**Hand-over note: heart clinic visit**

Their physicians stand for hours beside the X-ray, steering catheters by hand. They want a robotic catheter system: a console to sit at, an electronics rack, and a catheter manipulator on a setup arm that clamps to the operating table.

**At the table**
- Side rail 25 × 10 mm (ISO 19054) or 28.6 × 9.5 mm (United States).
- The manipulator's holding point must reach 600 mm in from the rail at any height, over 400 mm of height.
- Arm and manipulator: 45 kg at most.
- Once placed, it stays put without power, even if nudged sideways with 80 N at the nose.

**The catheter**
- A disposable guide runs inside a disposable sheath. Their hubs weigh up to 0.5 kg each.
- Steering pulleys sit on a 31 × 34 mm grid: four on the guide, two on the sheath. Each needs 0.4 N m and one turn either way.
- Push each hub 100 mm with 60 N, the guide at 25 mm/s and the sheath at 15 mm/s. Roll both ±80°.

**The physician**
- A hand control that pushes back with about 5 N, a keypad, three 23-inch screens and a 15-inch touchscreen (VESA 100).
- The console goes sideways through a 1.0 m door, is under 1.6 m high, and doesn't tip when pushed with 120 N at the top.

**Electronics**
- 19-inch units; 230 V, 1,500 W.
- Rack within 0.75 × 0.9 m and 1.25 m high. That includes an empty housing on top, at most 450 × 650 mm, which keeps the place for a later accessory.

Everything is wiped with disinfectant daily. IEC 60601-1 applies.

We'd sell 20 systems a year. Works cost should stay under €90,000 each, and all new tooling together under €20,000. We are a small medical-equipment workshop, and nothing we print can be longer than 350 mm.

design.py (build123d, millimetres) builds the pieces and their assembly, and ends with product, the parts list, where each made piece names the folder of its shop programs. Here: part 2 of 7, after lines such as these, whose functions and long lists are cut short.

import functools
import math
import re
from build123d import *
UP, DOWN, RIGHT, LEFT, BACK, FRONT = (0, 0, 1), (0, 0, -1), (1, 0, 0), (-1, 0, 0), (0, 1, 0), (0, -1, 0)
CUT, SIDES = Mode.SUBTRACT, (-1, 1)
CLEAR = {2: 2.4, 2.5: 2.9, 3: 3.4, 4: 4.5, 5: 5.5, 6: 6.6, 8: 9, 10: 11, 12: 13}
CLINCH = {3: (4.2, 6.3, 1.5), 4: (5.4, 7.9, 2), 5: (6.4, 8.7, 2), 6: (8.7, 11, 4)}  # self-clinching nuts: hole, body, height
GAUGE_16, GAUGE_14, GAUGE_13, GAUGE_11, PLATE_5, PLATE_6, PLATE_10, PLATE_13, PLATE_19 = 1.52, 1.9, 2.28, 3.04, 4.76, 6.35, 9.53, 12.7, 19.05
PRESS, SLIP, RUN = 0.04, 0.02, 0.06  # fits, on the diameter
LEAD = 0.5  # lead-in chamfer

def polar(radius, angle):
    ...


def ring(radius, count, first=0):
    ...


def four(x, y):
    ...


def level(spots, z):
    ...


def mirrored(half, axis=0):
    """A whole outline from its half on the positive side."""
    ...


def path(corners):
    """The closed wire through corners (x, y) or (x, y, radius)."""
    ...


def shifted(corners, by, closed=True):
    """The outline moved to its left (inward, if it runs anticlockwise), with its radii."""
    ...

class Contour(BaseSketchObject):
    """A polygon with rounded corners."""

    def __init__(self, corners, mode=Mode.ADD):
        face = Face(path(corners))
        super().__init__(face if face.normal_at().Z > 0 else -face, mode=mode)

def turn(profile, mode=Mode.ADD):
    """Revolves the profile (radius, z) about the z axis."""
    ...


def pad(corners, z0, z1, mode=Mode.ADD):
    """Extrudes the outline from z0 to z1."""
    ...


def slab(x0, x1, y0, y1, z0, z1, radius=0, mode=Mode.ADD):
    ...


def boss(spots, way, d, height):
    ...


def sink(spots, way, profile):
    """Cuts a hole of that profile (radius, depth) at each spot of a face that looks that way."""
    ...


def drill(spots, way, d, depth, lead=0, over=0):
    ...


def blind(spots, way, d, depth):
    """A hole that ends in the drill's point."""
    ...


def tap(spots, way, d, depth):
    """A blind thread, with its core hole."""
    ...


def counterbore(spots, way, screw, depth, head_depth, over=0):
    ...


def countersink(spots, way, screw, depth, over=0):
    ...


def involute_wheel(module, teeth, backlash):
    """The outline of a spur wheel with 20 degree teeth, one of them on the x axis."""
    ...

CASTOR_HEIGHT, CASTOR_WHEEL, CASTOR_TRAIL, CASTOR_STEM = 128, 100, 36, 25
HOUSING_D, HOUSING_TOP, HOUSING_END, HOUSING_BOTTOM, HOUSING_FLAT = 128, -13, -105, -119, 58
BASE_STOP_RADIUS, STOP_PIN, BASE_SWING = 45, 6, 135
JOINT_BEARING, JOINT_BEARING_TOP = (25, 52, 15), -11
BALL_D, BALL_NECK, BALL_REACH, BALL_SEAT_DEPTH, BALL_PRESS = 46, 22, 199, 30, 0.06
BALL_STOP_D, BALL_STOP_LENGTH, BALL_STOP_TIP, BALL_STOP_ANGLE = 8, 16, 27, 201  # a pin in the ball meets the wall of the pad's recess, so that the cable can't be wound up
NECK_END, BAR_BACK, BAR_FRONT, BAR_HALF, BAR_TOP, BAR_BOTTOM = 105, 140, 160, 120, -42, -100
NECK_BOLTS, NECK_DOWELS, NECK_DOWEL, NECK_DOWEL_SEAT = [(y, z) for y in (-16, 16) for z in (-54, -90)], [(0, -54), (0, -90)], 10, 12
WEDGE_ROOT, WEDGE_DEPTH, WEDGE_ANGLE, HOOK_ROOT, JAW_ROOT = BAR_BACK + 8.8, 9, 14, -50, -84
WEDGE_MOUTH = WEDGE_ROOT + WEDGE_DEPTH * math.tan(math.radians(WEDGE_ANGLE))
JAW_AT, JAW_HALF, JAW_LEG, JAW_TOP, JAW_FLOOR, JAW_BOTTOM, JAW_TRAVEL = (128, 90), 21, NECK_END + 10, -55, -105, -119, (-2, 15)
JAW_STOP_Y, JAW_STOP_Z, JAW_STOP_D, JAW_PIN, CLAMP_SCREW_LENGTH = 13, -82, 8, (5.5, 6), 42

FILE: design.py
def make_clamp_neck():
    with BuildPart() as neck:
        with BuildSketch(Plane.XZ):
            Contour([(HOUSING_FLAT, -100), (NECK_END, -100), (NECK_END, 0, 5), (72, 0, 5), (66, -22, 9), (HOUSING_FLAT, -22)])
        extrude(amount=45, both=True)
        drill([(NECK_END, y, z) for y, z in NECK_BOLTS], RIGHT, CLEAR[8], NECK_END - HOUSING_FLAT)
        drill([(NECK_END, y, z) for y, z in NECK_DOWELS], RIGHT, NECK_DOWEL - SLIP, NECK_END - HOUSING_FLAT)
    return neck.part


def make_clamp_bar():
    with BuildPart() as bar:
        with BuildSketch(Plane.XZ):
            Contour([(NECK_END, BAR_BOTTOM), (BAR_BACK, BAR_BOTTOM), (BAR_BACK, HOOK_ROOT), (WEDGE_ROOT, HOOK_ROOT), (WEDGE_MOUTH, HOOK_ROOT - WEDGE_DEPTH), (BAR_FRONT, HOOK_ROOT - WEDGE_DEPTH),
                     (BAR_FRONT, BAR_TOP), (NECK_END, BAR_TOP)])
        extrude(amount=BAR_HALF, both=True)
        counterbore([(BAR_FRONT, y, z) for y, z in NECK_BOLTS], RIGHT, 8, BAR_FRONT - NECK_END, BAR_FRONT - BAR_BACK + 11)
        blind([(NECK_END, y, z) for y, z in NECK_DOWELS], LEFT, NECK_DOWEL + SLIP, NECK_DOWEL_SEAT + 1)
        with BuildSketch(Plane.YZ.offset(NECK_END)):
            with Locations(*((side * JAW_AT[1], JAW_TOP - JAW_TRAVEL[0] + 1) for side in SIDES)):
                RectangleRounded(2 * JAW_HALF + 0.2, BAR_TOP - BAR_BOTTOM, 5, align=(Align.CENTER, Align.MAX))
        extrude(amount=JAW_LEG + 0.1 - NECK_END, mode=CUT)
        tap([(JAW_LEG + 0.1, side * (JAW_AT[1] - JAW_STOP_Y), JAW_STOP_Z) for side in SIDES], LEFT, 6, 11)
        tap([(JAW_AT[0], side * JAW_AT[1], BAR_BOTTOM) for side in SIDES], DOWN, 10, JAW_BOTTOM + CLAMP_SCREW_LENGTH - JAW_TRAVEL[0] - BAR_BOTTOM + 1)
    return bar.part


def make_clamp_jaw():
    """A saddle under the bar: its leg slides in the bar's back, and its wedge lifts against the rail. A slot on each side lets it serve either end."""
    lip = JAW_ROOT + WEDGE_DEPTH
    with BuildPart() as jaw:
        with BuildSketch(Plane.XZ):
            Contour([(NECK_END, JAW_BOTTOM), (BAR_FRONT, JAW_BOTTOM), (BAR_FRONT, lip), (WEDGE_MOUTH, lip), (WEDGE_ROOT, JAW_ROOT, 2.5), (BAR_BACK + 0.1, JAW_ROOT), (BAR_BACK + 0.1, JAW_FLOOR, 2.5),
                     (JAW_LEG, JAW_FLOOR, 2.5), (JAW_LEG, JAW_TOP), (NECK_END, JAW_TOP)])
        extrude(amount=JAW_HALF, both=True)
        fillet(jaw.edges().filter_by(Axis.X).group_by(Axis.Z)[-1], 5)
        with BuildSketch(Plane.YZ.offset(NECK_END)):
            with Locations(*((side * JAW_STOP_Y, JAW_STOP_Z + sum(JAW_TRAVEL) / 2) for side in SIDES)):
                SlotCenterToCenter(JAW_TRAVEL[1] - JAW_TRAVEL[0], JAW_STOP_D + 0.1, rotation=90)
            with Locations((0, -65)):
                RectangleRounded(10, 11, 3.3)
        extrude(amount=JAW_LEG - NECK_END, mode=CUT)
        drill([(JAW_AT[0], 0, JAW_BOTTOM)], DOWN, 10.2, JAW_FLOOR - JAW_BOTTOM)
        drill([(JAW_AT[0] + JAW_PIN[0], JAW_HALF, JAW_BOTTOM + JAW_PIN[1])], BACK, 3, 2 * JAW_HALF)
    return jaw.part


def clamp_screw_blank():
    groove, tip = JAW_PIN[1], CLAMP_SCREW_LENGTH
    turn([(0, -18), (17, -18), (18, -17), (18, -5), (17, -4), (10, -4), (10, 0), (5, 0), (5, groove - 1.6), (3.9, groove - 1.6), (3.9, groove + 1.6), (5, groove + 1.6), (5, tip - 1), (4, tip), (0, tip)])


def make_clamp_screw():
    """Its collar lifts the jaw at z = 0, and a pin in its groove takes the jaw back."""
    with BuildPart() as screw:
        clamp_screw_blank()
        with BuildSketch(Plane.XY.offset(-18)):
            with PolarLocations(22, 6):
                Circle(7)
        extrude(amount=14, mode=CUT)
    return screw.part


PLUG_NOSE = (14, 22)


def make_plug():
    """Round push-pull plug with its bend guard, from its nose along z."""
    ribs = [(r - 0.5 * k, 108 + 5 * k + dz) for k in range(5) for r, dz in ((9, 0), (7.3, 0), (7.3, 2), (9, 2))]
    with BuildPart() as plug:
        turn([(0, 0), (PLUG_NOSE[0] / 2, 0), (PLUG_NOSE[0] / 2, PLUG_NOSE[1]), (9, PLUG_NOSE[1]), (9, 42), (7.5, 44), (7.5, 62), (9.5, 62), *ribs, (6, 135), (0, 135)])
    return plug.part


def make_loop_plug():
    """Closes the stop loop in the middle round socket when no second stop is used; it stands on its back, from z = 0."""
    with BuildPart() as plug:
        turn([(0, 0), (15, 0, 3), (15, 24, 3), (11, 28), (11, 36), (PLUG_NOSE[0] / 2, 36), (PLUG_NOSE[0] / 2, 36 + PLUG_NOSE[1]), (0, 36 + PLUG_NOSE[1])])
    return plug.part


def make_round_socket():
    """Takes the nose of the push-pull plug; the panel's face is z = 0."""
    with BuildPart() as socket:
        turn([(0, -26), (14, -26), (14, 0), (19, 0), (19, 2.5), (15.2, 3.5), (15.2, 11), (11, 11), (11, 8), (PLUG_NOSE[0] / 2 + 0.05, 8), (PLUG_NOSE[0] / 2 + 0.05, 8 - PLUG_NOSE[1]), (0, 8 - PLUG_NOSE[1])])
    return socket.part


# ================================================================ catheter manipulator
# Its frame: x along the catheter from the rear face
SHELL_PLAN = mirrored([(480, 0, 130), (448, 90, 34), (338, 90, 30), (308, 104, 30), (1, 104, 28)], 1)
KEEL_PLAN, SHELL_WAIST = mirrored([(429, 0, 110), (405, 67.5, 30), (325, 67.5, 30), (295, 81.5, 30), (1, 81.5, 24)], 1), -34
SHELL_BOTTOM, RIDGE_TOP, RIM_TOP, SHELL_WALL = -135, 24, 14, 3
SHELL_SPLIT = 326  # a seam at the shoulder, for the printer's room
NOSE_CAP_X, NOSE_CAP_HALF, NOSE_END_Z, DECK_SEAM = 452, 60, -15.5, 290
CHANNEL_START, CHANNEL_END, CHANNEL_HALF, DECK_TOP = 132, 456, 37, -8
DECK_SCREWS, DECK_HOLD_SCREWS, DECK_END_SCREWS = [(125, 60)], [(286, 56)], [(413, 62)]
REAR_SCREWS, SHELL_SCREWS, NOSE_SCREWS, HOLDER_AT = [(25, 30)], [(215, 41), (300, 41)], [(345, 41), (380, 41)], (28, 84)
ROLL_Z, WHEEL_TEETH, PINION_TEETH, GEAR_MODULE, GEAR_X, GEAR_WIDTH, GEAR_BACKLASH = -18, 60, 20, 1, 48, 10, 0.1
PINION_Z = ROLL_Z - GEAR_MODULE * (WHEEL_TEETH + PINION_TEETH) / 2
ROLL_BEARING_X, ROLL_FACE, ROLL_END, ROLL_HALF = 12, 42, 69, 50
# The roll axis rises toward the nose and meets the catheter 85 ahead of it, where the sheath enters the patient; mount and roll unit are drawn square to that axis
ROLL_AIM = 3
AIM = Pos(0, 0, ROLL_Z) * Rot(Y=-ROLL_AIM) * Pos(0, 0, -ROLL_Z)
ROLL_PIN_RADIUS, ROLL_STOP, ROLL_SENSOR_ANGLE = 22, 95, 30  # a pin in the wheel meets the motor plate's horns, and a sensor in one horn finds a hole in the wheel
ROLL_SENSOR_AT, HORN_UNDER = polar(ROLL_PIN_RADIUS, ROLL_SENSOR_ANGLE), ROLL_Z + polar(ROLL_PIN_RADIUS, ROLL_STOP - 90)[1] + STOP_PIN / 2
SENSOR_D, SENSOR_PITCH, SENSOR_LENGTH, SENSOR_GAP, HOME_SENSORS = 5, 0.5, 25, 0.8, [(206, 70), (400, -70)]  # each carriage's lug lies over a sensor at the outer end of its travel
RETAINER_SCREWS, TRUNNION_BOLTS, TRUNNION_BORE = [(y, ROLL_Z + z) for y, z in four(29, 14)], four(15, 15), 12
FRAME_START, FRAME_END, FRAME_TOP, FRAME_SHELF, FRAME_BOTTOM, FRAME_INNER, FRAME_RIB, FRAME_OUTER = ROLL_END + PLATE_5, 446, -50, -58, -90, 35, 47, 81
FRAME_BOLTS, FRAME_DOWELS, FRAME_BOLT_THREAD, SHELL_THREAD = [(41, -62), (41, -83)], [(-41, -72.5), (41, -72.5)], 14, 9.5
FRAME_WINDOW, BRIDGE_TOP, FRAME_LAND = (88, 436), -76, 1.5
GUIDE_RAIL_Y, GUIDE_RAIL_START, GUIDE_RAIL_LENGTH = 44, 186, 260
RAIL_SCREWS, BLOCK_SCREWS = [10 + 40 * k for k in range(7)], four(8, 7.5)
LEAD_Y, LEAD_Z, LEAD_PITCH, LEAD_START, LEAD_END = 67, -27, 2, 131, 407
DRIVE_BLOCK_X, DRIVE_BLOCK_SCREWS, END_BLOCK_X, END_BLOCK_SCREWS = (90, 130), [(100, 0), (114, 0)], (408, 418), [(413, -5), (413, 5)]
SMALL_BEARING = (6, 13, 5)
GUIDE_X, SHEATH_X, INSERTION = 226, 420, 120
CARRIAGE_TOP, CARRIAGE_BOTTOM, WING_TOP, LUG_X = -13, -40, -30.5, (-26, -14)
SOCKET_Y, PLATE_BOTTOM, PLATE_THICK = 17, 1, 4
GUIDE_SOCKETS, SHEATH_SOCKETS, POSTS = four(15.5, SOCKET_Y), [(-15.5, -SOCKET_Y), (-15.5, SOCKET_Y)], four(24.5, SOCKET_Y)
MOTOR = dict(d=26, length=82, pilot=13, circle=20, screw=3)
DITHER_MOTOR = dict(d=16, length=38, pilot=7, circle=11, screw=2)
DITHER_X, DITHER_THROW, DITHER_PIN_Z, TAIL_TOP, TAIL_BOTTOM = -61, 0.75, -1.5, -26, -30
BOARD_X, BOARD_SIZE, BOARD_GAP, BOARD_THICK, PLUG_HEIGHT = 135, 92, 8, 1.6, 7
BOARD_SCREWS = [(BOARD_X + x, y) for x, y in four(40, 41)]
TRUNK_PLUG, CELL_PLUG, BRAKE_PLUG, MOTOR_PLUGS, WIRE_PLUGS = (-10, 27), (22, -28), (39, 25), [(-40, -10), (-40, 10), (39, -10), (39, 10)], [(x, y) for x in (-12, 6, 24) for y in (-40, 40)]
BRAKE_INLET, HOME_PLUG = (32, 25), (22, 17)
# Each carriage's leads run in one flat cable, which stands on edge and rolls between a post under the carriage and a clip on the frame's rib
FLAT_THICK, FLAT_WIDTH, FLAT_Z, POST_BLADE, POST_Y, POST_SCREWS, SHEATH_POST_X, FLAT_CLIPS = 2, 13, -66.5, (-44, -36), -12, [(-31, -3.75), (-31, 3.75)], -32, (256, 356)
BUFFER_D, BUFFER_LENGTH, BUFFER_Z = 10, 6.5, -24  # the carriages share their rails: the controller keeps them apart, and a buffer meets before the plates do
BALL_AT, MOUNT_FRONT, MOUNT_BACK, MOUNT_BOTTOM, FORK_FLOOR, FORK_END = (-48, -33, -52), -10, -24, -96, -82, -79
# Two dry pads wedge the ball on a wide ring. Disc springs keep them pressed, so that the manipulator stays when the lever is loose
FORK_HALF_GAP, FORK_CHEEK, PLUNGER_CHEEK, PLUNGER_BACK, CAP_SCREWS, LOCK_THREAD = 27.5, 16, (37, 59), 55, four(24, 24), 10
PAD_RIM, PAD_RELIEF, PAD_PIN, PAD_PIN_SPREAD, PAD_THREAD, PAD_FLOOR, PLUNGER_FLOOR = 14, 32, 5, 19, 7.5, -BALL_D / 2 - 0.6, -BALL_STOP_TIP - 1.5
DISC_SPRING, PLUNGER_TIP = dict(d=31.5, bore=16.3, thick=1.75, free=2.45, fitted=2), PLUNGER_CHEEK[1] - 0.5
HANDLE_D, HANDLE_WALL, HANDLE_AT, HANDLE_BEND, HANDLE_Z, HANDLE_END, GRIP_LENGTH = 15.875, 2, (-24, -72), 55, -195, 250, 130
HANDLE_SOCKET, HANDLE_LUG, HANDLE_LUG_END, HANDLE_TOP, HANDLE_PIN_Z, HANDLE_LEAD_Z = 16, 14, -136, -104, -122, -100


def both_halves(spots):
    return [(x, side * y) for x, y in spots for side in SIDES]


def make_mount():
    """Fork of the ball joint, on the trunnion's rear; a wall under the ball ties its cheeks together."""
    (x, y, z), (handle_x, handle_y) = BALL_AT, HANDLE_AT
    near, far, cheek, side_face = y + FORK_HALF_GAP, y - PLUNGER_CHEEK[0], y + FORK_HALF_GAP + FORK_CHEEK, y - PLUNGER_CHEEK[1]
    with BuildPart() as mount:
        with BuildSketch(Plane.YZ.offset(MOUNT_BACK)):
            Contour([(side_face, MOUNT_BOTTOM, 3), (33, MOUNT_BOTTOM, 22), (33, 14, 10), (side_face, 14, 10)])
        extrude(amount=MOUNT_FRONT - MOUNT_BACK)
        with BuildSketch(Plane.YZ.offset(MOUNT_BACK)):
            Contour([(side_face, MOUNT_BOTTOM, 3), (cheek, MOUNT_BOTTOM, 3), (cheek, z + 26, 3), (near, z + 26, 3), (near, FORK_FLOOR, 6.5), (far, FORK_FLOOR, 6.5), (far, z + 31, 3), (side_face, z + 31, 3)])
        extrude(amount=FORK_END - MOUNT_BACK)
        with BuildSketch(Plane.YZ.offset(MOUNT_FRONT)):
            Contour([(side_face, MOUNT_BOTTOM + 3), (side_face, HANDLE_LUG_END, 3), (handle_y + HANDLE_LUG, HANDLE_LUG_END, 3), (handle_y + HANDLE_LUG, MOUNT_BOTTOM, 6.5),
                     (handle_y + HANDLE_LUG + 8, MOUNT_BOTTOM), (handle_y + HANDLE_LUG + 8, MOUNT_BOTTOM + 3)])
        extrude(amount=-2 * HANDLE_LUG)
        with BuildSketch(Plane.XY.offset(2)):
            Contour([(MOUNT_BACK, 23), (MOUNT_BACK - 14, 23, 6), (-70, y + 37, 4), (-70, y + 30), (MOUNT_BACK, y + 30)])
            Contour([(MOUNT_BACK, -82), (MOUNT_BACK - 18, -82, 6), (-62, far - 6, 4), (-62, far), (MOUNT_BACK, far)])
        extrude(amount=12)
        drill([(MOUNT_FRONT, 0, ROLL_Z)], RIGHT, 20, 3, LEAD)
        drill([(MOUNT_FRONT, 0, ROLL_Z)], RIGHT, TRUNNION_BORE, MOUNT_FRONT - MOUNT_BACK)
        counterbore([(MOUNT_BACK, a, ROLL_Z + b) for a, b in TRUNNION_BOLTS], LEFT, 4, MOUNT_FRONT - MOUNT_BACK, 6)
        drill([(x, side_face, z)], FRONT, BALL_D + RUN, far - side_face, LEAD)
        tap([(x + a, side_face, z + b) for a, b in CAP_SCREWS], FRONT, 6, 14)
        drill([(x, cheek, z + side * PAD_PIN_SPREAD) for side in SIDES], BACK, PAD_PIN - SLIP, FORK_CHEEK)
        counterbore([(x + side * PAD_PIN_SPREAD, cheek, z) for side in SIDES], BACK, 4, FORK_CHEEK, 6)
        sink([(*HANDLE_AT, HANDLE_LUG_END)], DOWN, [(HANDLE_SOCKET / 2 + LEAD, 0), (HANDLE_SOCKET / 2, LEAD), (HANDLE_SOCKET / 2, HANDLE_TOP - HANDLE_LUG_END), (6, HANDLE_TOP - HANDLE_LUG_END),
                                                    (6, HANDLE_LEAD_Z + 3.5 - HANDLE_LUG_END), (0, HANDLE_LEAD_Z + 3.5 - HANDLE_LUG_END)])
        drill([(handle_x - HANDLE_LUG, handle_y, HANDLE_LEAD_Z)], LEFT, 6, HANDLE_LUG - 3)
        drill([(MOUNT_FRONT, handle_y, HANDLE_PIN_Z)], RIGHT, 5, 2 * HANDLE_LUG)
    return mount.part


def pad_blank(back, floor):
    """The ball's centre is the origin, and the pad lies toward -z."""
    turn([(0, -PAD_RIM), (BALL_D / 2 - LEAD, -PAD_RIM), (BALL_D / 2, -PAD_RIM - LEAD), (BALL_D / 2, LEAD - back), (BALL_D / 2 - LEAD, -back), (0, -back)])
    Sphere(BALL_D / 2, mode=CUT)
    turn([(0, 0), (PAD_RELIEF / 2, 0), *floor], CUT)


def ball_pad_blank():
    pad_blank(FORK_HALF_GAP, [(PAD_RELIEF / 2, -17.8), (7, PAD_FLOOR), (0, PAD_FLOOR)])


def make_ball_pad():
    with BuildPart() as ball_pad:
        ball_pad_blank()
        blind([(side * PAD_PIN_SPREAD, 0, -FORK_HALF_GAP) for side in SIDES], DOWN, PAD_PIN + 0.1, 6.5)
        tap([(0, side * PAD_PIN_SPREAD, -FORK_HALF_GAP) for side in SIDES], DOWN, 4, PAD_THREAD)
    return ball_pad.part


def ball_plunger_blank():
    pad_blank(PLUNGER_BACK, [(PAD_RELIEF / 2, PLUNGER_FLOOR), (0, PLUNGER_FLOOR)])
    turn([(0, -PLUNGER_BACK), (8, -PLUNGER_BACK), (8, LEAD - PLUNGER_TIP), (8 - LEAD, -PLUNGER_TIP), (0, -PLUNGER_TIP)])


def make_ball_plunger():
    """The second pad: it slides in through the cheek once the ball is in the fork, and its spigot guides the disc springs."""
    with BuildPart() as plunger:
        ball_plunger_blank()
        blind([(side * PAD_PIN_SPREAD, 0, -PLUNGER_BACK) for side in SIDES], DOWN, PAD_PIN + 0.1, 10)
    return plunger.part


def make_disc_spring():
    """As fitted: its outer rim stands on z = 0."""
    inner, outer, thick, high = DISC_SPRING["bore"] / 2, DISC_SPRING["d"] / 2, DISC_SPRING["thick"], DISC_SPRING["fitted"]
    with BuildPart() as spring:
        turn([(outer, 0), (outer, thick), (inner, high), (inner, high - thick)])
    return spring.part


def make_lock_cap():
    with BuildPart() as cap:
        with BuildSketch():
            RectangleRounded(62, 62, 7)
            Circle(LOCK_THREAD / 2, mode=CUT)
            with Locations(*CAP_SCREWS):
                Circle(CLEAR[6] / 2, mode=CUT)
            with Locations(*((side * PAD_PIN_SPREAD, 0) for side in SIDES)):
                Circle((PAD_PIN - SLIP) / 2, mode=CUT)
        extrude(amount=-PLATE_13)
    return cap.part


def make_lock_lever():
    """Bought clamping lever; the tip of its stud is z = 0. Pulled out, its handle turns freely on the stud."""
    with BuildPart() as lever:
        turn([(0, 0), (LOCK_THREAD / 2 - 1, 0), (LOCK_THREAD / 2, -1), (LOCK_THREAD / 2, -20), (8, -20), (8, -24), (10.5, -24), (10.5, -40, 3), (0, -40)])
        with BuildSketch(Plane.XY.offset(-37)):
            Contour(mirrored([(80, 7, 6), (4, 6)], 1))
        extrude(amount=9)
    return lever.part


def make_handle():
    x = HANDLE_AT[0]
    with BuildPart() as handle:
        with BuildLine(Plane.XZ):
            FilletPolyline((x, HANDLE_TOP), (x, HANDLE_Z), (HANDLE_END - 10, HANDLE_Z), radius=HANDLE_BEND)
        with BuildSketch(Plane.XY.offset(HANDLE_TOP)):
            with Locations((x, 0)):
                Circle(HANDLE_D / 2)
                Circle(HANDLE_D / 2 - HANDLE_WALL, mode=CUT)
        sweep()
        drill([(x + HANDLE_D / 2, 0, HANDLE_PIN_Z)], RIGHT, 5, HANDLE_D)
    return handle.part


def make_grip():
    """Bought grip; its enabling switch lies sunk in the end, where nothing but a thumb presses it."""
    with BuildPart() as grip:
        turn([(HANDLE_SOCKET / 2, 0), (13, 0, 4), (15, 50, 200), (12, GRIP_LENGTH, 3), (8, GRIP_LENGTH), (8, GRIP_LENGTH - 5), (0, GRIP_LENGTH - 5), (0, GRIP_LENGTH - 10),
              (HANDLE_SOCKET / 2, GRIP_LENGTH - 10)])
        boss([(0, 0, GRIP_LENGTH - 5)], UP, 13, 4)
    return grip.part


def make_home_sensor():
    """Threaded barrel; its face is z = 0."""
    with BuildPart() as sensor:
        boss([(0, 0, 0)], DOWN, SENSOR_D, SENSOR_LENGTH)
    return sensor.part


TRUNNION_TIP = GEAR_X + GEAR_WIDTH + 10


def trunnion_blank():
    seat, wheel_end = JOINT_BEARING[0] / 2, GEAR_X + GEAR_WIDTH
    turn([(TRUNNION_BORE / 2, MOUNT_FRONT - 2.5), (10 - SLIP - LEAD, MOUNT_FRONT - 2.5), (10 - SLIP, MOUNT_FRONT - 2), (10 - SLIP, MOUNT_FRONT), (28, MOUNT_FRONT), (28, MOUNT_FRONT + 6),
          (16, MOUNT_FRONT + 6), (16, ROLL_BEARING_X), (seat, ROLL_BEARING_X),
          (seat, ROLL_FACE - 0.5), (12 + PRESS / 2, ROLL_FACE - 0.5), (12 + PRESS / 2, wheel_end - 3), (11.5, wheel_end - 2.5), (9, wheel_end - 2.5), (9, wheel_end), (10, wheel_end),
                (10, TRUNNION_TIP - 0.8), (9.2, TRUNNION_TIP), (TRUNNION_BORE / 2, TRUNNION_TIP)])


def make_trunnion():
    with BuildPart() as trunnion:
        trunnion_blank()
        drill(level(TRUNNION_BOLTS, MOUNT_FRONT + 6), UP, 4, 6)
    return trunnion.part


def roll_wheel_blank():
    tip = GEAR_MODULE * (WHEEL_TEETH + 2) / 2
    turn([(12 + LEAD, ROLL_FACE), (16, ROLL_FACE), (16, GEAR_X), (tip, GEAR_X), (tip, GEAR_X + GEAR_WIDTH), (12, GEAR_X + GEAR_WIDTH), (12, ROLL_FACE + LEAD)])


def make_roll_wheel():
    with BuildPart() as wheel:
        with BuildSketch(Plane.XY.offset(GEAR_X)):
            add(involute_wheel(GEAR_MODULE, WHEEL_TEETH, GEAR_BACKLASH))
        extrude(amount=GEAR_WIDTH)
        boss([(0, 0, ROLL_FACE)], UP, 32, GEAR_X - ROLL_FACE)
        drill([(0, 0, ROLL_FACE)], DOWN, 24, GEAR_X + GEAR_WIDTH - ROLL_FACE, LEAD)
        drill([(0, -ROLL_PIN_RADIUS, GEAR_X)], DOWN, STOP_PIN - SLIP, GEAR_WIDTH)
        drill([(*ROLL_SENSOR_AT, GEAR_X)], DOWN, 6, GEAR_WIDTH)
    return wheel.part


PINION_HUB = 10


def roll_pinion_blank():
    tip = GEAR_MODULE * (PINION_TEETH + 2) / 2
    turn([(3 + SLIP / 2, 0), (7, 0), (7, PINION_HUB), (tip, PINION_HUB), (tip, PINION_HUB + GEAR_WIDTH), (3 + SLIP / 2, PINION_HUB + GEAR_WIDTH)])


def make_roll_pinion():
    with BuildPart() as pinion:
        with BuildSketch(Plane.XY.offset(PINION_HUB)):
            add(involute_wheel(GEAR_MODULE, PINION_TEETH, GEAR_BACKLASH))
        extrude(amount=GEAR_WIDTH)
        boss([(0, 0, 0)], UP, 14, PINION_HUB)
        drill([(0, 0, 0)], DOWN, 6 + SLIP, PINION_HUB + GEAR_WIDTH)
        drill([(7, 0, 5)], RIGHT, 4, 7)
    return pinion.part


def make_roll_housing():
    with BuildPart() as housing:
        with BuildSketch(Plane.YZ.offset(7)):
            Contour(mirrored([(ROLL_HALF, FRAME_BOTTOM, 3), (ROLL_HALF, -46, 12), (36, -30, 12), (36, ROLL_Z + 32, 20)]))
        extrude(amount=ROLL_FACE - 7)
        for side in SIDES:
            with BuildSketch(Plane.YZ.offset(ROLL_FACE)):
                Contour([(side * 32, FRAME_BOTTOM, 3), (side * ROLL_HALF, FRAME_BOTTOM, 3), (side * ROLL_HALF, -53, 3), (side * 32, -53, 3)])
            extrude(amount=ROLL_END - ROLL_FACE)
        drill([(ROLL_FACE, 0, ROLL_Z)], RIGHT, JOINT_BEARING[1], ROLL_FACE - ROLL_BEARING_X, LEAD)
        drill([(ROLL_FACE, 0, ROLL_Z)], RIGHT, 44, ROLL_FACE)
        tap([(ROLL_FACE, y, z) for y, z in RETAINER_SCREWS], RIGHT, 3, 7)
        counterbore([(7, s * y, z) for y, z in FRAME_BOLTS for s in SIDES], LEFT, 5, ROLL_END - 7, 19)
        blind([(ROLL_END, y, z) for y, z in FRAME_DOWELS], RIGHT, 4 - SLIP, 8.5)
        tap(level(both_halves(REAR_SCREWS), FRAME_BOTTOM), DOWN, 4, SHELL_THREAD)
    return housing.part


def make_diamond_pin():
    """Its round shank is pressed in; its head bears only on two lands, on the x axis, and so forgives the distance to the other dowel."""
    shank, length, land = 8, 20, 0.8
    with BuildPart() as pin:
        turn([(0, 0), (1.6, 0), (2, 0.4), (2, shank), (2 - SLIP / 2, shank), (2 - SLIP / 2, length - 0.4), (1.6, length), (0, length)])
        with BuildSketch(Plane.XY.offset(shank)):
            Circle(3)
            Contour(mirrored([(0, -1.5), (2, -land / 2), (2, land / 2), (0, 1.5)]), mode=CUT)
        extrude(amount=length - shank, mode=CUT)
    return pin.part


def make_bearing_retainer():
    with BuildPart() as retainer:
        with BuildSketch():
            RectangleRounded(70, 58, 14)
            Circle(22.5, mode=CUT)
            with Locations(*((y, z - ROLL_Z) for y, z in RETAINER_SCREWS)):
                Circle(CLEAR[3] / 2, mode=CUT)
        extrude(amount=GAUGE_13)
    return retainer.part


def make_roll_motor_plate():
    with BuildPart() as plate:
        with BuildSketch():
            Contour(mirrored([(ROLL_HALF, FRAME_BOTTOM, 3), (ROLL_HALF, -42, 6), (38, -30, 6), (36, -1, 6), (14, -1, 2), (14, HORN_UNDER, 1), (26.5, HORN_UNDER, 1), (26.5, ROLL_Z - 26.5, 26)]))
            with Locations(*FRAME_DOWELS):
                Circle(2 + SLIP / 2, mode=CUT)
            with Locations((ROLL_SENSOR_AT[0], ROLL_Z + ROLL_SENSOR_AT[1])):
                Circle(SENSOR_D / 2, mode=CUT)
            with Locations(*((s * y, z) for y, z in FRAME_BOLTS for s in SIDES)):
                Circle(CLEAR[5] / 2, mode=CUT)
            with Locations((0, PINION_Z)):
                Circle(MOTOR["pilot"] / 2, mode=CUT)
                with Locations(*((s * MOTOR["circle"] / 2, 0) for s in SIDES)):
                    Circle(CLEAR[3] / 2, mode=CUT)
        extrude(amount=PLATE_5)
    return plate.part


def aimed(spots):
    """Points of the roll unit, in the manipulator's frame."""
    return [(AIM * Pos(spot)).position for spot in spots]


AIM_AHEAD, AIM_DOWN = (Vector(way).rotate(Axis.Y, -ROLL_AIM) for way in (RIGHT, DOWN))


def make_frame():
    """Carries both rails and both lead screws, against shoulders that are milled with their seats."""
    rail_side, rib_end = GUIDE_RAIL_Y + 4.5, FRAME_END - 26
    with BuildPart() as frame:
        pad(mirrored([(FRAME_END, 49), (418, 77, 3), (318, 77, 40), (290, FRAME_OUTER, 40), (FRAME_START, FRAME_OUTER)], 1), FRAME_SHELF, FRAME_TOP)
        slab(FRAME_START, rib_end, -FRAME_RIB, FRAME_RIB, FRAME_BOTTOM, FRAME_SHELF)
        slab(*FRAME_WINDOW, -FRAME_INNER, FRAME_INNER, FRAME_BOTTOM, FRAME_TOP, 8.5, CUT)
        slab(FRAME_START - 1, FRAME_WINDOW[0] + 10, -FRAME_INNER, FRAME_INNER, BRIDGE_TOP, FRAME_TOP, mode=CUT)
        for side in SIDES:
            slab(GUIDE_RAIL_START, rib_end + 4, *sorted((side * rail_side, side * (LEAD_Y - 9.5))), FRAME_TOP, FRAME_TOP + FRAME_LAND)
            slab(*DRIVE_BLOCK_X, *sorted((side * rail_side, side * (LEAD_Y - 14))), FRAME_TOP, FRAME_TOP + FRAME_LAND)
        split(bisect_by=Plane(origin=aimed([(FRAME_START, 0, 0)])[0], z_dir=AIM_AHEAD))
        tap(aimed((FRAME_START, side * y, z) for y, z in FRAME_BOLTS for side in SIDES), -AIM_AHEAD, 5, FRAME_BOLT_THREAD)
        blind(aimed((FRAME_START, y, z) for y, z in FRAME_DOWELS), -AIM_AHEAD, 4 + SLIP, 8.5)
        tap(level(both_halves((GUIDE_RAIL_START + x, GUIDE_RAIL_Y) for x in RAIL_SCREWS), FRAME_TOP), UP, 3, 5.8)
        drill(level(both_halves((x, LEAD_Y + y) for x, y in DRIVE_BLOCK_SCREWS + END_BLOCK_SCREWS), FRAME_TOP), UP, CLEAR[3], FRAME_TOP - FRAME_SHELF)
        drill(level(HOME_SENSORS, FRAME_TOP), UP, SENSOR_D, FRAME_TOP - FRAME_SHELF)
        tap(level(both_halves(SHELL_SCREWS + NOSE_SCREWS), FRAME_BOTTOM), DOWN, 4, SHELL_THREAD)
        tap(level(BOARD_SCREWS, FRAME_BOTTOM), DOWN, 3, 7)
    return frame.part


def make_guide_rail():
    with BuildPart() as rail:
        with BuildSketch(Plane.YZ):
            Contour(mirrored([(4.5, 0), (4.5, 3.4), (3.7, 4.2), (4.5, 5), (4.5, 6.5)]))
        extrude(amount=GUIDE_RAIL_LENGTH)
        sink([(x, 0, 6.5) for x in RAIL_SCREWS], UP, [(3, 0), (3, 3.5), (1.75, 3.5), (1.75, 6.5), (0, 6.5)])
    return rail.part


def make_guide_block():
    with BuildPart() as block:
        with BuildSketch(Plane.YZ):
            Contour(mirrored([(0, 6.55), (4.53, 6.55), (4.53, 4.98), (3.75, 4.2), (4.53, 3.42), (4.53, 2), (10, 2), (10, 10)]))
        extrude(amount=20, both=True)
        drill(level(BLOCK_SCREWS, 10), UP, 3, 3.2)
    return block.part


SCREW_SEAT = SMALL_BEARING[1] - SLIP / 2  # the lead screws' bearings are pressed in


def make_drive_block():
    """Carries an insertion motor and the lead screw's rear bearing, about the screw's axis."""
    (start, end), floor, top = DRIVE_BLOCK_X, FRAME_TOP - LEAD_Z, DECK_TOP - GAUGE_16 - LEAD_Z
    with BuildPart() as block:
        slab(start, end, -14, 14, floor, floor + 12)
        slab(start, start + 5, -14, 14, floor, 14)
        slab(end - 10, end, -14, 14, floor, top)
        drill([(start, 0, 0)], LEFT, MOTOR["pilot"] + 0.5, 5)  # the motor centres itself on the coupling before it is screwed tight
        drill([(start, s * MOTOR["circle"] / 2, 0) for s in SIDES], LEFT, CLEAR[3], 5)
        drill([(end, s * MOTOR["circle"] / 2, 0) for s in SIDES], RIGHT, 4.5, 10)  # ways for the key
        drill([(end, 0, 0)], RIGHT, SCREW_SEAT, SMALL_BEARING[2], 0.3)
        drill([(end, 0, 0)], RIGHT, 11, 10)
        tap(level(DRIVE_BLOCK_SCREWS, floor), DOWN, 3, 7)
        tap([(DECK_SCREWS[0][0], s * (LEAD_Y - DECK_SCREWS[0][1]), top) for s in SIDES], UP, 3, 7)
    return block.part


def make_end_block():
    (start, end), floor, top = END_BLOCK_X, FRAME_TOP - LEAD_Z, DECK_TOP - GAUGE_16 - LEAD_Z
    with BuildPart() as block:
        slab(start, end, -9.5, 9.5, floor, top)
        drill([(start, 0, 0)], LEFT, SCREW_SEAT, SMALL_BEARING[2], 0.3)
        drill([(start, 0, 0)], LEFT, 11, 10)
        tap(level(END_BLOCK_SCREWS, floor), DOWN, 3, 7)
        tap([(DECK_END_SCREWS[0][0], s * (LEAD_Y - DECK_END_SCREWS[0][1]), top) for s in SIDES], UP, 3, 7.5)
        drill([(end, 0, NOSE_END_Z - LEAD_Z)], RIGHT, 3, end - start)
    return block.part


def make_lead_screw():
    with BuildPart() as screw:
        turn([(0, 107), (3, 107), (3, LEAD_START - 1), (4, LEAD_START - 1), (4, LEAD_END + 1), (3, LEAD_END + 1), (3, LEAD_END + 7), (0, LEAD_END + 7)])
        slab(2.5, 4, -4, 4, 107, 117, mode=CUT)
    return screw.part


def make_lead_nut():
    with BuildPart() as nut:
        turn([(4.02, -3.5), (11, -3.5), (11, 0), (5.1, 0), (5.1, 11.5), (4.02, 11.5)])
        drill([(0, s * 8, 0) for s in SIDES], UP, 3.5, 3.5)
    return nut.part


COUPLING_X, COUPLING_LENGTH, COUPLING_SCREWS = 97, 22, (5, 17)


def make_coupling():
    """Bought beam coupling; its helical slit is left out"""
    with BuildPart() as coupling:
        turn([(2 + SLIP / 2, 0), (6, 0), (6.5, LEAD), (6.5, COUPLING_LENGTH - LEAD), (6, COUPLING_LENGTH), (3 + SLIP / 2, COUPLING_LENGTH), (3 + SLIP / 2, 10), (2 + SLIP / 2, 10)])
        drill([(6.5, 0, z) for z in COUPLING_SCREWS], RIGHT, 3, 6.5)
    return coupling.part


def make_cable_post():
    """Hangs under a carriage; the flat cable is clamped in the slit of its blade."""
    low, high = FLAT_Z - FLAT_WIDTH / 2, FLAT_Z + FLAT_WIDTH / 2
    with BuildPart() as post:
        pad([(POST_BLADE[0], POST_Y - 3.5, 1), (POST_BLADE[1], POST_Y - 3.5, 1), (POST_BLADE[1], -7), (-26.5, -7, 2), (-26.5, 7, 2), (POST_BLADE[1], 7, 2), (POST_BLADE[0], POST_Y + 3.5)],
            CARRIAGE_BOTTOM - 4, CARRIAGE_BOTTOM)
        slab(*POST_BLADE, POST_Y - 3.5, POST_Y + 3.5, low - 2, CARRIAGE_BOTTOM, 1)
        slab(*POST_BLADE, POST_Y - FLAT_THICK / 2, POST_Y + FLAT_THICK / 2, low - 2, high, mode=CUT)
        drill(level(POST_SCREWS, CARRIAGE_BOTTOM), UP, CLEAR[3], 4)
    return post.part


def make_flat_clip():
    """Bridges the flat cable on the rib's inner face, which is y = 0."""
    low, high = FLAT_Z - FLAT_WIDTH / 2, FLAT_Z + FLAT_WIDTH / 2
    with BuildPart() as clip:
        slab(-6, 6, 0, FLAT_THICK + 1.8, low - 6, high + 6)
        slab(-6, 6, 0, FLAT_THICK + 0.2, low, high, mode=CUT)
    return clip.part


def make_buffer():
    with BuildPart() as buffer:
        turn([(0, 0), (BUFFER_D / 2, 0), (BUFFER_D / 2, BUFFER_LENGTH, 1.5), (0, BUFFER_LENGTH)])
        boss([(0, 0, 0)], DOWN, 3, 6)
    return buffer.part


def wire_motor_screws(sockets):
    return [(x, y + s * MOTOR["circle"] / 2) for x, y in sockets for s in SIDES]


def carriage(sockets, side):
    """Bridges the rails; the nut's lug is on that side."""
    wing, lug = GUIDE_RAIL_Y + 12, LEAD_Y + 12
    body = [(31, -32, 3), (31, 32, 3), (LUG_X[1], 32, 4), (LUG_X[1], lug, 2), (LUG_X[0], lug, 2), (LUG_X[0], 32, 5), (-36, 32, 3), (-36, -32, 3)]
    pad([(x, side * y, r) for x, y, r in body], CARRIAGE_BOTTOM, CARRIAGE_TOP)
    wings = [(30, 30, 0), (20, 34, 6), (20, wing, 4), (LUG_X[1], wing, 4.5), (LUG_X[1], wing + 6, 0), (-24, wing + 6, 0), (-24, -30, 0), (-14, -34, 6), (-14, -wing, 4), (20, -wing, 4),
          (20, -34, 6), (30, -30, 0)]
    pad([(x, side * y, r) for x, y, r in wings], CARRIAGE_BOTTOM, WING_TOP)
    for x, y in POSTS:
        slab(x - 3.5 if x > 0 else -36, x + 3.5, y - 4, y + 4, CARRIAGE_TOP, PLATE_BOTTOM, 2)
    tap(level(POSTS, PLATE_BOTTOM), UP, 3, 6)
    drill(level(sockets, CARRIAGE_BOTTOM), DOWN, SMALL_BEARING[1], CARRIAGE_TOP - CARRIAGE_BOTTOM - 2, 0.3)
    drill(level(sockets, CARRIAGE_TOP), UP, 10, 3)
    counterbore(level(wire_motor_screws(sockets), CARRIAGE_TOP), UP, 3, CARRIAGE_TOP - CARRIAGE_BOTTOM, 1.5)
    drill([(x, s * GUIDE_RAIL_Y + y, WING_TOP) for x, y in BLOCK_SCREWS for s in SIDES], UP, CLEAR[3], WING_TOP - CARRIAGE_BOTTOM)
    drill([(LUG_X[0], side * LEAD_Y, LEAD_Z)], LEFT, 10.3, 12)
    drill([(LUG_X[0], side * LEAD_Y + s * 8, LEAD_Z) for s in SIDES], LEFT, 3, 12)


def make_guide_carriage():
    with BuildPart() as part:
        carriage(GUIDE_SOCKETS, 1)
        pad([(DITHER_X - 10, SOCKET_Y - 10, 5), (-36, SOCKET_Y - 10, 5), (-36, -6), (-33, -6), (-33, 32), (DITHER_X - 10, 32, 5)], TAIL_BOTTOM, TAIL_TOP)
        drill([(DITHER_X, SOCKET_Y, TAIL_TOP)], UP, DITHER_MOTOR["pilot"], 4)
        drill([(DITHER_X, SOCKET_Y + s * DITHER_MOTOR["circle"] / 2, TAIL_TOP) for s in SIDES], UP, CLEAR[2], 4)
        blind([(-36, s * SOCKET_Y, DITHER_PIN_Z) for s in SIDES], LEFT, 3, 7)
        tap(level(POST_SCREWS, CARRIAGE_BOTTOM), DOWN, 3, 7)
    return part.part


def make_sheath_carriage():
    with BuildPart() as part:
        carriage(SHEATH_SOCKETS, -1)
        tap([(SHEATH_POST_X - x, y, CARRIAGE_BOTTOM) for x, y in POST_SCREWS], DOWN, 3, 7)
        tap([(-36, 0, BUFFER_Z)], LEFT, 3, 7)
    return part.part


SOCKET_FOOT, SOCKET_SHOULDER, SOCKET_TIP, SOCKET_SCREW_Z = CARRIAGE_BOTTOM + 2.5, CARRIAGE_TOP - 12, 3, CARRIAGE_BOTTOM + 7


def socket_blank():
    turn([(0, SOCKET_FOOT), (5.5, SOCKET_FOOT), (5.5, SOCKET_SHOULDER - 0.5), (4, SOCKET_SHOULDER - 0.5), (4, SOCKET_SHOULDER), (3, SOCKET_SHOULDER), (3, SOCKET_TIP - 0.4),
          (2.6, SOCKET_TIP), (0, SOCKET_TIP)])
    blind([(0, 0, SOCKET_FOOT)], DOWN, 4 + SLIP, 10.5)


def make_socket():
    """Takes the blade of a hub's wire pulley."""
    with BuildPart() as socket:
        socket_blank()
        slab(-4, 4, -1.2, 1.2, SOCKET_TIP - 4, SOCKET_TIP, mode=CUT)
        drill([(5.5, 0, SOCKET_SCREW_Z)], RIGHT, 3, 5.5)
    return socket.part

def interface_plate(tail):
    pad([(36, 0, 60), (26, 36, 8), (0, 38, 30), (-26, 36, 8), (-36, 0, 60), *tail, (0, -38, 30), (26, -36, 8)], PLATE_BOTTOM, PLATE_BOTTOM + PLATE_THICK)
    top = PLATE_BOTTOM + PLATE_THICK
    drill(level(GUIDE_SOCKETS, top), UP, 9, PLATE_THICK)
    drill([(s * 25, 0, top) for s in SIDES], UP, 6, PLATE_THICK)
    drill([(0, s * 4, top) for s in SIDES], UP, 2.5, PLATE_THICK)
    countersink(level(POSTS, top), UP, 3, PLATE_THICK)
    with BuildSketch(Plane.XY.offset(top)) as latches:
        with Locations((0, -21), (0, 21)):
            SlotOverall(13, 3, rotation=90)
    extrude(latches.sketch, -PLATE_THICK, mode=CUT)


def make_sheath_plate():
    with BuildPart() as plate:
        interface_plate([(-26, -36, 8)])
    return plate.part


def make_guide_plate():
    """Its tail carries the rest for the working catheter."""
    with BuildPart() as plate:
        interface_plate([(-31, -22, 4), (-46, -33, 8), (-86, -33, 3), (-103, -30, 3), (-103, -57, 3), (-86, -54, 3), (-42, -52, 20), (-16, -37, 20)])
        for y in (-36, -51):
            slab(-101, -87, y - 3.5, y + 3.5, PLATE_BOTTOM + PLATE_THICK, 13, 2)
    return plate.part


def make_deck():
    with BuildPart() as deck:
        with BuildSketch():
            Contour(mirrored([(458, 36, 8), (424, 70, 6), (118, 70, 4)], 1))
            with Locations(*((297, s * SOCKET_Y) for s in SIDES)):
                RectangleRounded(314, 9.6, 2.5, mode=CUT)
            with Locations(*both_halves(DECK_SCREWS + DECK_END_SCREWS)):
                Circle(CLEAR[3] / 2, mode=CUT)
            with Locations(*both_halves(DECK_HOLD_SCREWS)):
                Circle(CLINCH[3][0] / 2, mode=CUT)
        extrude(amount=-GAUGE_16)
        slab(DECK_SEAM - 0.1, DECK_SEAM + 0.1, -CHANNEL_HALF, CHANNEL_HALF, -0.3, 0, mode=CUT)
    return deck.part


def eccentric_blank():
    turn([(0, TAIL_TOP + 2.5), (4.5, TAIL_TOP + 2.5), (4.5, -14), (3, -14), (3, DECK_TOP + 4.2), (0, DECK_TOP + 4.2)])
    blind([(0, 0, TAIL_TOP + 2.5)], DOWN, 3 + SLIP, 7)


def make_eccentric():
    with BuildPart() as eccentric:
        eccentric_blank()
        slab(-4, 4, -4, 4, DECK_TOP + 0.7, 0, mode=CUT)
        boss([(0, DITHER_THROW, DECK_TOP + 0.7)], UP, 3 - RUN, 3.5)
        drill([(4.5, 0, TAIL_TOP + 6.5)], RIGHT, 2.5, 4.5)
    return eccentric.part


LOAD_CELLS, LOAD_CELL_SCREWS = [(-53, s * 9) for s in SIDES], (-6, 6)


def make_dither_slide():
    with BuildPart() as slide:
        slab(-67, -39, -25, 25, DECK_TOP + 1, 5, 3)
        drill([(-39, s * SOCKET_Y, DITHER_PIN_Z) for s in SIDES], RIGHT, 3.1, 28)
        with BuildSketch(Plane.XY.offset(DECK_TOP + 1)):
            with Locations((DITHER_X, SOCKET_Y)):
                SlotOverall(8, 3, rotation=90)
        extrude(amount=3.5, mode=CUT)
        tap([(x + dx, y, 5) for x, y in LOAD_CELLS for dx in LOAD_CELL_SCREWS], UP, 2.5, 6)
    return slide.part


def make_load_cell():
    """One cheek of the catheter clamp, with its strain gauges; the disposable sleeve on the catheter is pushed between the two."""
    with BuildPart() as cell:
        slab(-10, 10, -6, 13, 0, 3, 1.5)
        slab(-9, 9, 4, 13, 3, 10, 1.5)
        slab(-2.5, 2.5, -6, 4, 3, 10)
        drill([(x, 0, 3) for x in LOAD_CELL_SCREWS], UP, CLEAR[2.5], 3)
    return cell.part


def make_manipulator_board():
    with BuildPart() as board:
        with BuildSketch():
            RectangleRounded(BOARD_SIZE, BOARD_SIZE, 3)
            with Locations(*((x - BOARD_X, y) for x, y in BOARD_SCREWS)):
                Circle(1.6, mode=CUT)
        extrude(amount=BOARD_THICK)
    return board.part


@functools.cache
def skin(inset):
    """The manipulator's outer body, or the room inside it."""
    with BuildPart() as body:
        add(Solid.make_loft([Pos(0, 0, z) * path(shifted(plan, inset)) for z, plan in ((SHELL_BOTTOM + inset, KEEL_PLAN), (SHELL_WAIST, SHELL_PLAN))], ruled=True))
        fillet(body.edges().group_by(Axis.Z)[0], 16 - inset)
        pad(shifted(SHELL_PLAN, inset), SHELL_WAIST, RIDGE_TOP + 10)
        with BuildSketch(Plane.XZ):
            Contour(shifted([(500, 60), (-20, 60), (-20, RIDGE_TOP), (60, RIDGE_TOP, 200), (238, RIM_TOP, 25), (266, 0, 25), (500, 0)], -inset))
        extrude(amount=120, both=True, mode=CUT)
        fillet([e for e in body.edges() if e.bounding_box().min.Z > -inset - 0.01 and not (e.bounding_box().min.Y < -1 < 1 < e.bounding_box().max.Y and 20 < e.center().X < 400)], 8 - inset)
        floor = shifted([(96, -76, 22), (290, -76, 1), (290, 76, 1), (96, 76, 22)], -0.4 * inset)
        rim = shifted([(52, -98, 44), (290, -98, 1), (290, 98, 1), (52, 98, 44)], -0.4 * inset)
        add(Solid.make_loft([Pos(0, 0, z - inset) * path(outline) for z, outline in ((0, floor), (RIDGE_TOP + 3, rim))], ruled=True), mode=CUT)
    return body.part


@functools.cache
def whole_shell():
    with BuildPart() as shell:
        add(skin(0))
        add(skin(SHELL_WALL), mode=CUT)
        slab(CHANNEL_START - SHELL_WALL, CHANNEL_END + 2, -CHANNEL_HALF - SHELL_WALL, CHANNEL_HALF + SHELL_WALL, DECK_TOP, -1, 6)
        slab(CHANNEL_START, CHANNEL_END, -CHANNEL_HALF, CHANNEL_HALF, DECK_TOP, 1, 4, CUT)
        boss(level(both_halves(DECK_SCREWS + DECK_HOLD_SCREWS), DECK_TOP), UP, 11, -1 - DECK_TOP)
        counterbore(level(both_halves(DECK_SCREWS + DECK_HOLD_SCREWS), 0), UP, 3, -DECK_TOP, 4.5)
        boss(level(both_halves(SHELL_SCREWS + NOSE_SCREWS), SHELL_BOTTOM + 2), UP, 13, FRAME_BOTTOM - SHELL_BOTTOM - 2)
        counterbore(level(both_halves(SHELL_SCREWS + NOSE_SCREWS), SHELL_BOTTOM), DOWN, 4, FRAME_BOTTOM - SHELL_BOTTOM, FRAME_BOTTOM - SHELL_BOTTOM - 4)
        boss(aimed(level(both_halves(REAR_SCREWS), FRAME_BOTTOM)), AIM_DOWN, 13, FRAME_BOTTOM - SHELL_BOTTOM)
        counterbore(aimed(level(both_halves(REAR_SCREWS), SHELL_BOTTOM - 5)), AIM_DOWN, 4, FRAME_BOTTOM - SHELL_BOTTOM + 5, FRAME_BOTTOM - SHELL_BOTTOM + 1)
        drill([(0, 0, ROLL_Z)], LEFT, 35, 6)
    return shell.part


def make_shell(side):
    with BuildPart() as shell:
        add(whole_shell())
        slab(-1, SHELL_SPLIT, side * 0.15, side * 120, SHELL_BOTTOM - 1, RIDGE_TOP + 1, mode=Mode.INTERSECT)
        if side > 0:
            boss([(*HOLDER_AT, RIDGE_TOP - 12)], UP, 9, 10)
            drill([(*HOLDER_AT, RIDGE_TOP)], UP, 2.3, 10)
            drill([(286, 89, 0)], UP, 6, 5)
    return shell.part


def nose_cap_zone(mode, gap=0):
    slab(NOSE_CAP_X, 490, gap - NOSE_CAP_HALF, NOSE_CAP_HALF - gap, -28, 1, mode=mode)


def make_nose_shell():
    """A screw beside each end of the cap holds its top to the end blocks."""
    start, sides = END_BLOCK_X[1], [side * LEAD_Y for side in SIDES]
    shell, bound = whole_shell(), skin(SHELL_WALL / 2)
    with BuildPart() as posts:
        boss([(start, y, NOSE_END_Z) for y in sides], RIGHT, 10, 50)
        add(bound, mode=Mode.INTERSECT)
    with BuildPart() as nose:
        add(shell)
        slab(SHELL_SPLIT, 490, -120, 120, SHELL_BOTTOM - 1, 1, mode=Mode.INTERSECT)
        nose_cap_zone(CUT)
        add(posts.part)
        counterbore([(start + 50, y, NOSE_END_Z) for y in sides], RIGHT, 3, 50, 46)
    return nose.part


def make_nose_cap():
    with BuildPart() as cap:
        add(whole_shell())
        nose_cap_zone(Mode.INTERSECT, 0.4)
    return cap.part


def make_lead_holder():
    """Holds the working catheter's lead on the rear corner."""
    with BuildPart() as holder:
        with BuildSketch(Plane.YZ):
            Contour(mirrored([(17, 0, 3), (17, 30, 6), (8, 30, 1.5), (11, 16, 9), (9, 4, 4)]))
        extrude(amount=11, both=True)
        drill([(0, 0, 5)], UP, 3.2, 5)
    return holder.part


# ================================================================ console
# Its frame: x to the physician's right, y away from the physician, the middle screen's face at y = 0
FRONT_FOOT, REAR_FOOT, FOOT_RADIUS, FOOT_TOP = (443, -395), (412, 205), 65, 185
FRAME_PLATE_TOP, COVER_RIM, COVER_WALL = CASTOR_HEIGHT + PLATE_19, 122, 3
COVER_POSTS = [(443, -427), (438, 224)]
COVER_PLAN = mirrored([(315, 34, 105), (362, -150, 600), (382, -410, 54), (500, -410, 54), (484, 60, 150), (345, 244, 150)])
PLINTH_PLAN = mirrored([(0, 42, 900), (197, 62, 150), (268, 78, 36), (268, 204, 36), (205, 234, 40)])
COVER_SHOULDER, COVER_TOP, COVER_BLEND, RAMP_BLEND = 44, 199, 5, 28  # the slopes up to the masts are one blend
COLUMN_AT, MAST_AT, COLUMN_WIDTH, COLUMN_DEPTH, COLUMN_ROUND, COLUMN_RIB, COLUMN_PORTS, PORT_THREAD = (432, -240), (220, 140), 66, 100, 24, 9, (-28, 28), 25
COLLAR_TOP, PLINTH_TOP, MAST_TOP = 212, 236, 1290
DESK_UNDER, DESK_CORE, DESK_SKIN = 747, 25, 3
DESK_FACE, COLUMN_TOP = DESK_UNDER + DESK_CORE + DESK_SKIN, DESK_UNDER - PLATE_5
DESK_PLAN = mirrored([(0, -452, 900), (432, -557, 85), (580, -250, 700), (600, 105, 150), (259, 158, 14), (259, 84, 12), (192, 84, 14), (207, -58, 80), (134, -388, 40)])
DESK_POST_THREAD, DESK_SCREWS, DESK_POSTS = 13.5, [(432, -330), (380, -150), (480, -150), (300, -10), (300, 110)], [(358, 76), (528, 48)]
BEARER_SCREWS_Z = (COLUMN_TOP - 22, COLUMN_TOP - 46)
RAIL_PLAN, WRIST_RAIL_HEIGHT = mirrored([(0, -438, 914), (412, -542, 30), (429, -478, 30), (0, -369, 980)]), 24
WRIST_RAIL_SCREWS = [(100, -440), (366, -498)]
PEDESTAL_HALF, PEDESTAL_FRONT, PEDESTAL_BACK, PEDESTAL_BOTTOM, PEDESTAL_TOP, PEDESTAL_CAP = 187, 72, 222, 237, 985, 25
PEDESTAL_SCREWS_Z, BACK_SCREWS_Z, BACK_SCREW_Y = (290, 620, 940), (280, 610, 940), 207
MONITOR_WIDTH, MONITOR_HEIGHT, MONITOR_BOTTOM, MONITOR_GAP, MONITOR_TURN, MONITOR_CASE = 498, 385, 1039, 6, 20, 36
MONITOR_DEPTH, MONITOR_MIDDLE, VESA = MAST_AT[1] - COLUMN_DEPTH / 2 - PLATE_10, MONITOR_BOTTOM + MONITOR_HEIGHT / 2, four(50, 50)  # VESA 100
MONITOR_HINGE = MONITOR_WIDTH / 2 + MONITOR_GAP / 2
BEAM_BOLTS_Z, BEAM_TABS, VISOR_BOTTOM, VISOR_TOP, VISOR_SCREW_Z = (-20, 20), (-130, 130), 1407, 1441, 1432.5
BEAM_HEIGHT, BEAM_THREAD, VISOR_OVERHANG, VISOR_BACK = 130, 12.5, 14, MONITOR_DEPTH - 40
JOYSTICK_Z, FACE_THICK, FACE_SCREWS = 800, 9, [(-95, 158), (95, 158), *(polar(146.5, a) for a in (10, -90, 170))]
NAME_PLATE = mirrored([(0, 146, 330), (125, 177, 2), (0, 193, 700)])  # a shallow recess over the dome
STOP_BUTTON, BUTTON_PANEL = (140, 158), 4  # 22.3 mm holes with a key notch, IEC 60947-5-1; the buttons clamp 6 mm at most
ARM_ANGLES, PIVOT_RADIUS, PIVOT_HEIGHT, CRANK_LENGTH, SECTOR_RADIUS, CAPSTAN_D, BAR_LENGTH, BAR_SPACING, GRIP_RADIUS = (90, 210, 330), 70, 30, 108, 60, 10, 150, 64, 32
CRANK_RANGE, CRANK_THICK, CHEEK_Y, CHEEK_THICK, CHEEK_SCREWS = (0, 66), 8, 5, 8, (64, 98)
CAPSTAN_ANGLE, CAPSTAN_BORE, DRIVE_WIRE = -68, 4 + SLIP, 0.5  # sector and capstan are sized to the wire's middle
CAPSTAN_RATIO, DEAD_WRAP, WIRE_ANCHOR_Z, CAPSTAN_SCREW_Z = 2 * SECTOR_RADIUS / CAPSTAN_D, 324, 2.6, 7  # each wire keeps the dead wrap at the end of the range
SECTOR_ENDS = (CAPSTAN_ANGLE - 8, CAPSTAN_ANGLE + CRANK_RANGE[1] + 8)
CRANK_STOP_RADIUS, CRANK_STOP_ANGLE, CRANK_STOP_PIN, CRANK_OVERRUN = 45, -70, 4, 1.5  # a pin in a slot of the sector spares the wires
CRANK_STOP_AT = tuple(a + b for a, b in zip((PIVOT_RADIUS, PIVOT_HEIGHT), polar(CRANK_STOP_RADIUS, CRANK_STOP_ANGLE)))
WIRE_SCREW_ANGLES = (SECTOR_ENDS[0] + 4, SECTOR_ENDS[1] - 4)
CAPSTAN_AT = tuple(a + b for a, b in zip((PIVOT_RADIUS, PIVOT_HEIGHT), polar(SECTOR_RADIUS + CAPSTAN_D / 2, CAPSTAN_ANGLE)))
GRIP_AT = (-8, -80, 176)
PIVOT_BEARING, YOKE_BUSH, BAR_BUSH = (6, 10, 3), (6 + RUN / 2, 8, CRANK_THICK), (4, 5.5, 4)  # the arms turn on ball bearings and the linkage on PTFE bushes
PIVOT_FLANGE, PIVOT_SEAT_D, PIVOT_SEAT_Z = (11.2, 0.6), PIVOT_BEARING[1] - 0.01, CRANK_THICK / 2 - PIVOT_BEARING[2] - 0.05
DOME_RADIUS, DOME_FLOOR, DOME_SCREWS, HAPTIC_MOTOR = 138, 14, ring(100, 3, 30), dict(d=30, length=62, pilot=12, circle=22, screw=3)
PENDANT_WIDTH, PENDANT_DEPTH, PENDANT_FOOT, PENDANT_BACK, PENDANT_TILT, PENDANT_WALL, PENDANT_SEAM = 326, 212, 3, 64, 9, 3, -70
PENDANT_KEYS = [(-135, 79), (-84, 79), (-135, 54), (-110, 54), (-84, 54), (-135, 28), (-110, 28), (-84, 28), (-110, 2), (-25, 78), (0, 80), (25, 78), (0, 50),
                (84, 80), (112, 80), (88, 56), (114, 56), (88, 24), (113, 24), (90, -16), (114, -16), (138, 36), (138, 14), (138, -10), (138, -30)]
TRACKBALL_AT, PALM_KEYS, PALM_KEY_RADIUS, KEY_DROP, MAT_THICK = (0, -10), ((-38, 2), (178, 218)), 54, 8, 2
PENDANT_BOARD_SCREWS, PENDANT_FLOOR_SCREWS = [(x, y) for x in (-144, -62, 62, 144) for y in (-48, 67)], [(x, y) for x in (-153, 153) for y in (-88, -64, 97)]
PENDANT_LEAD_Z, TOUCH_SCREWS = 45, [(0, 45), (-50, -35), (50, -35)]
TOUCH_PLACE, PENDANT_PLACE = Pos(-410, -7, DESK_FACE) * Rot(Z=16.5), Pos(-312, -294, DESK_FACE + PENDANT_FOOT) * Rot(Z=16.5)


def both_sides(spots):
    return [(side * x, y) for x, y in spots for side in SIDES]


def port_spots(centre):
    return both_sides([(centre[0], centre[1] + y) for y in COLUMN_PORTS])
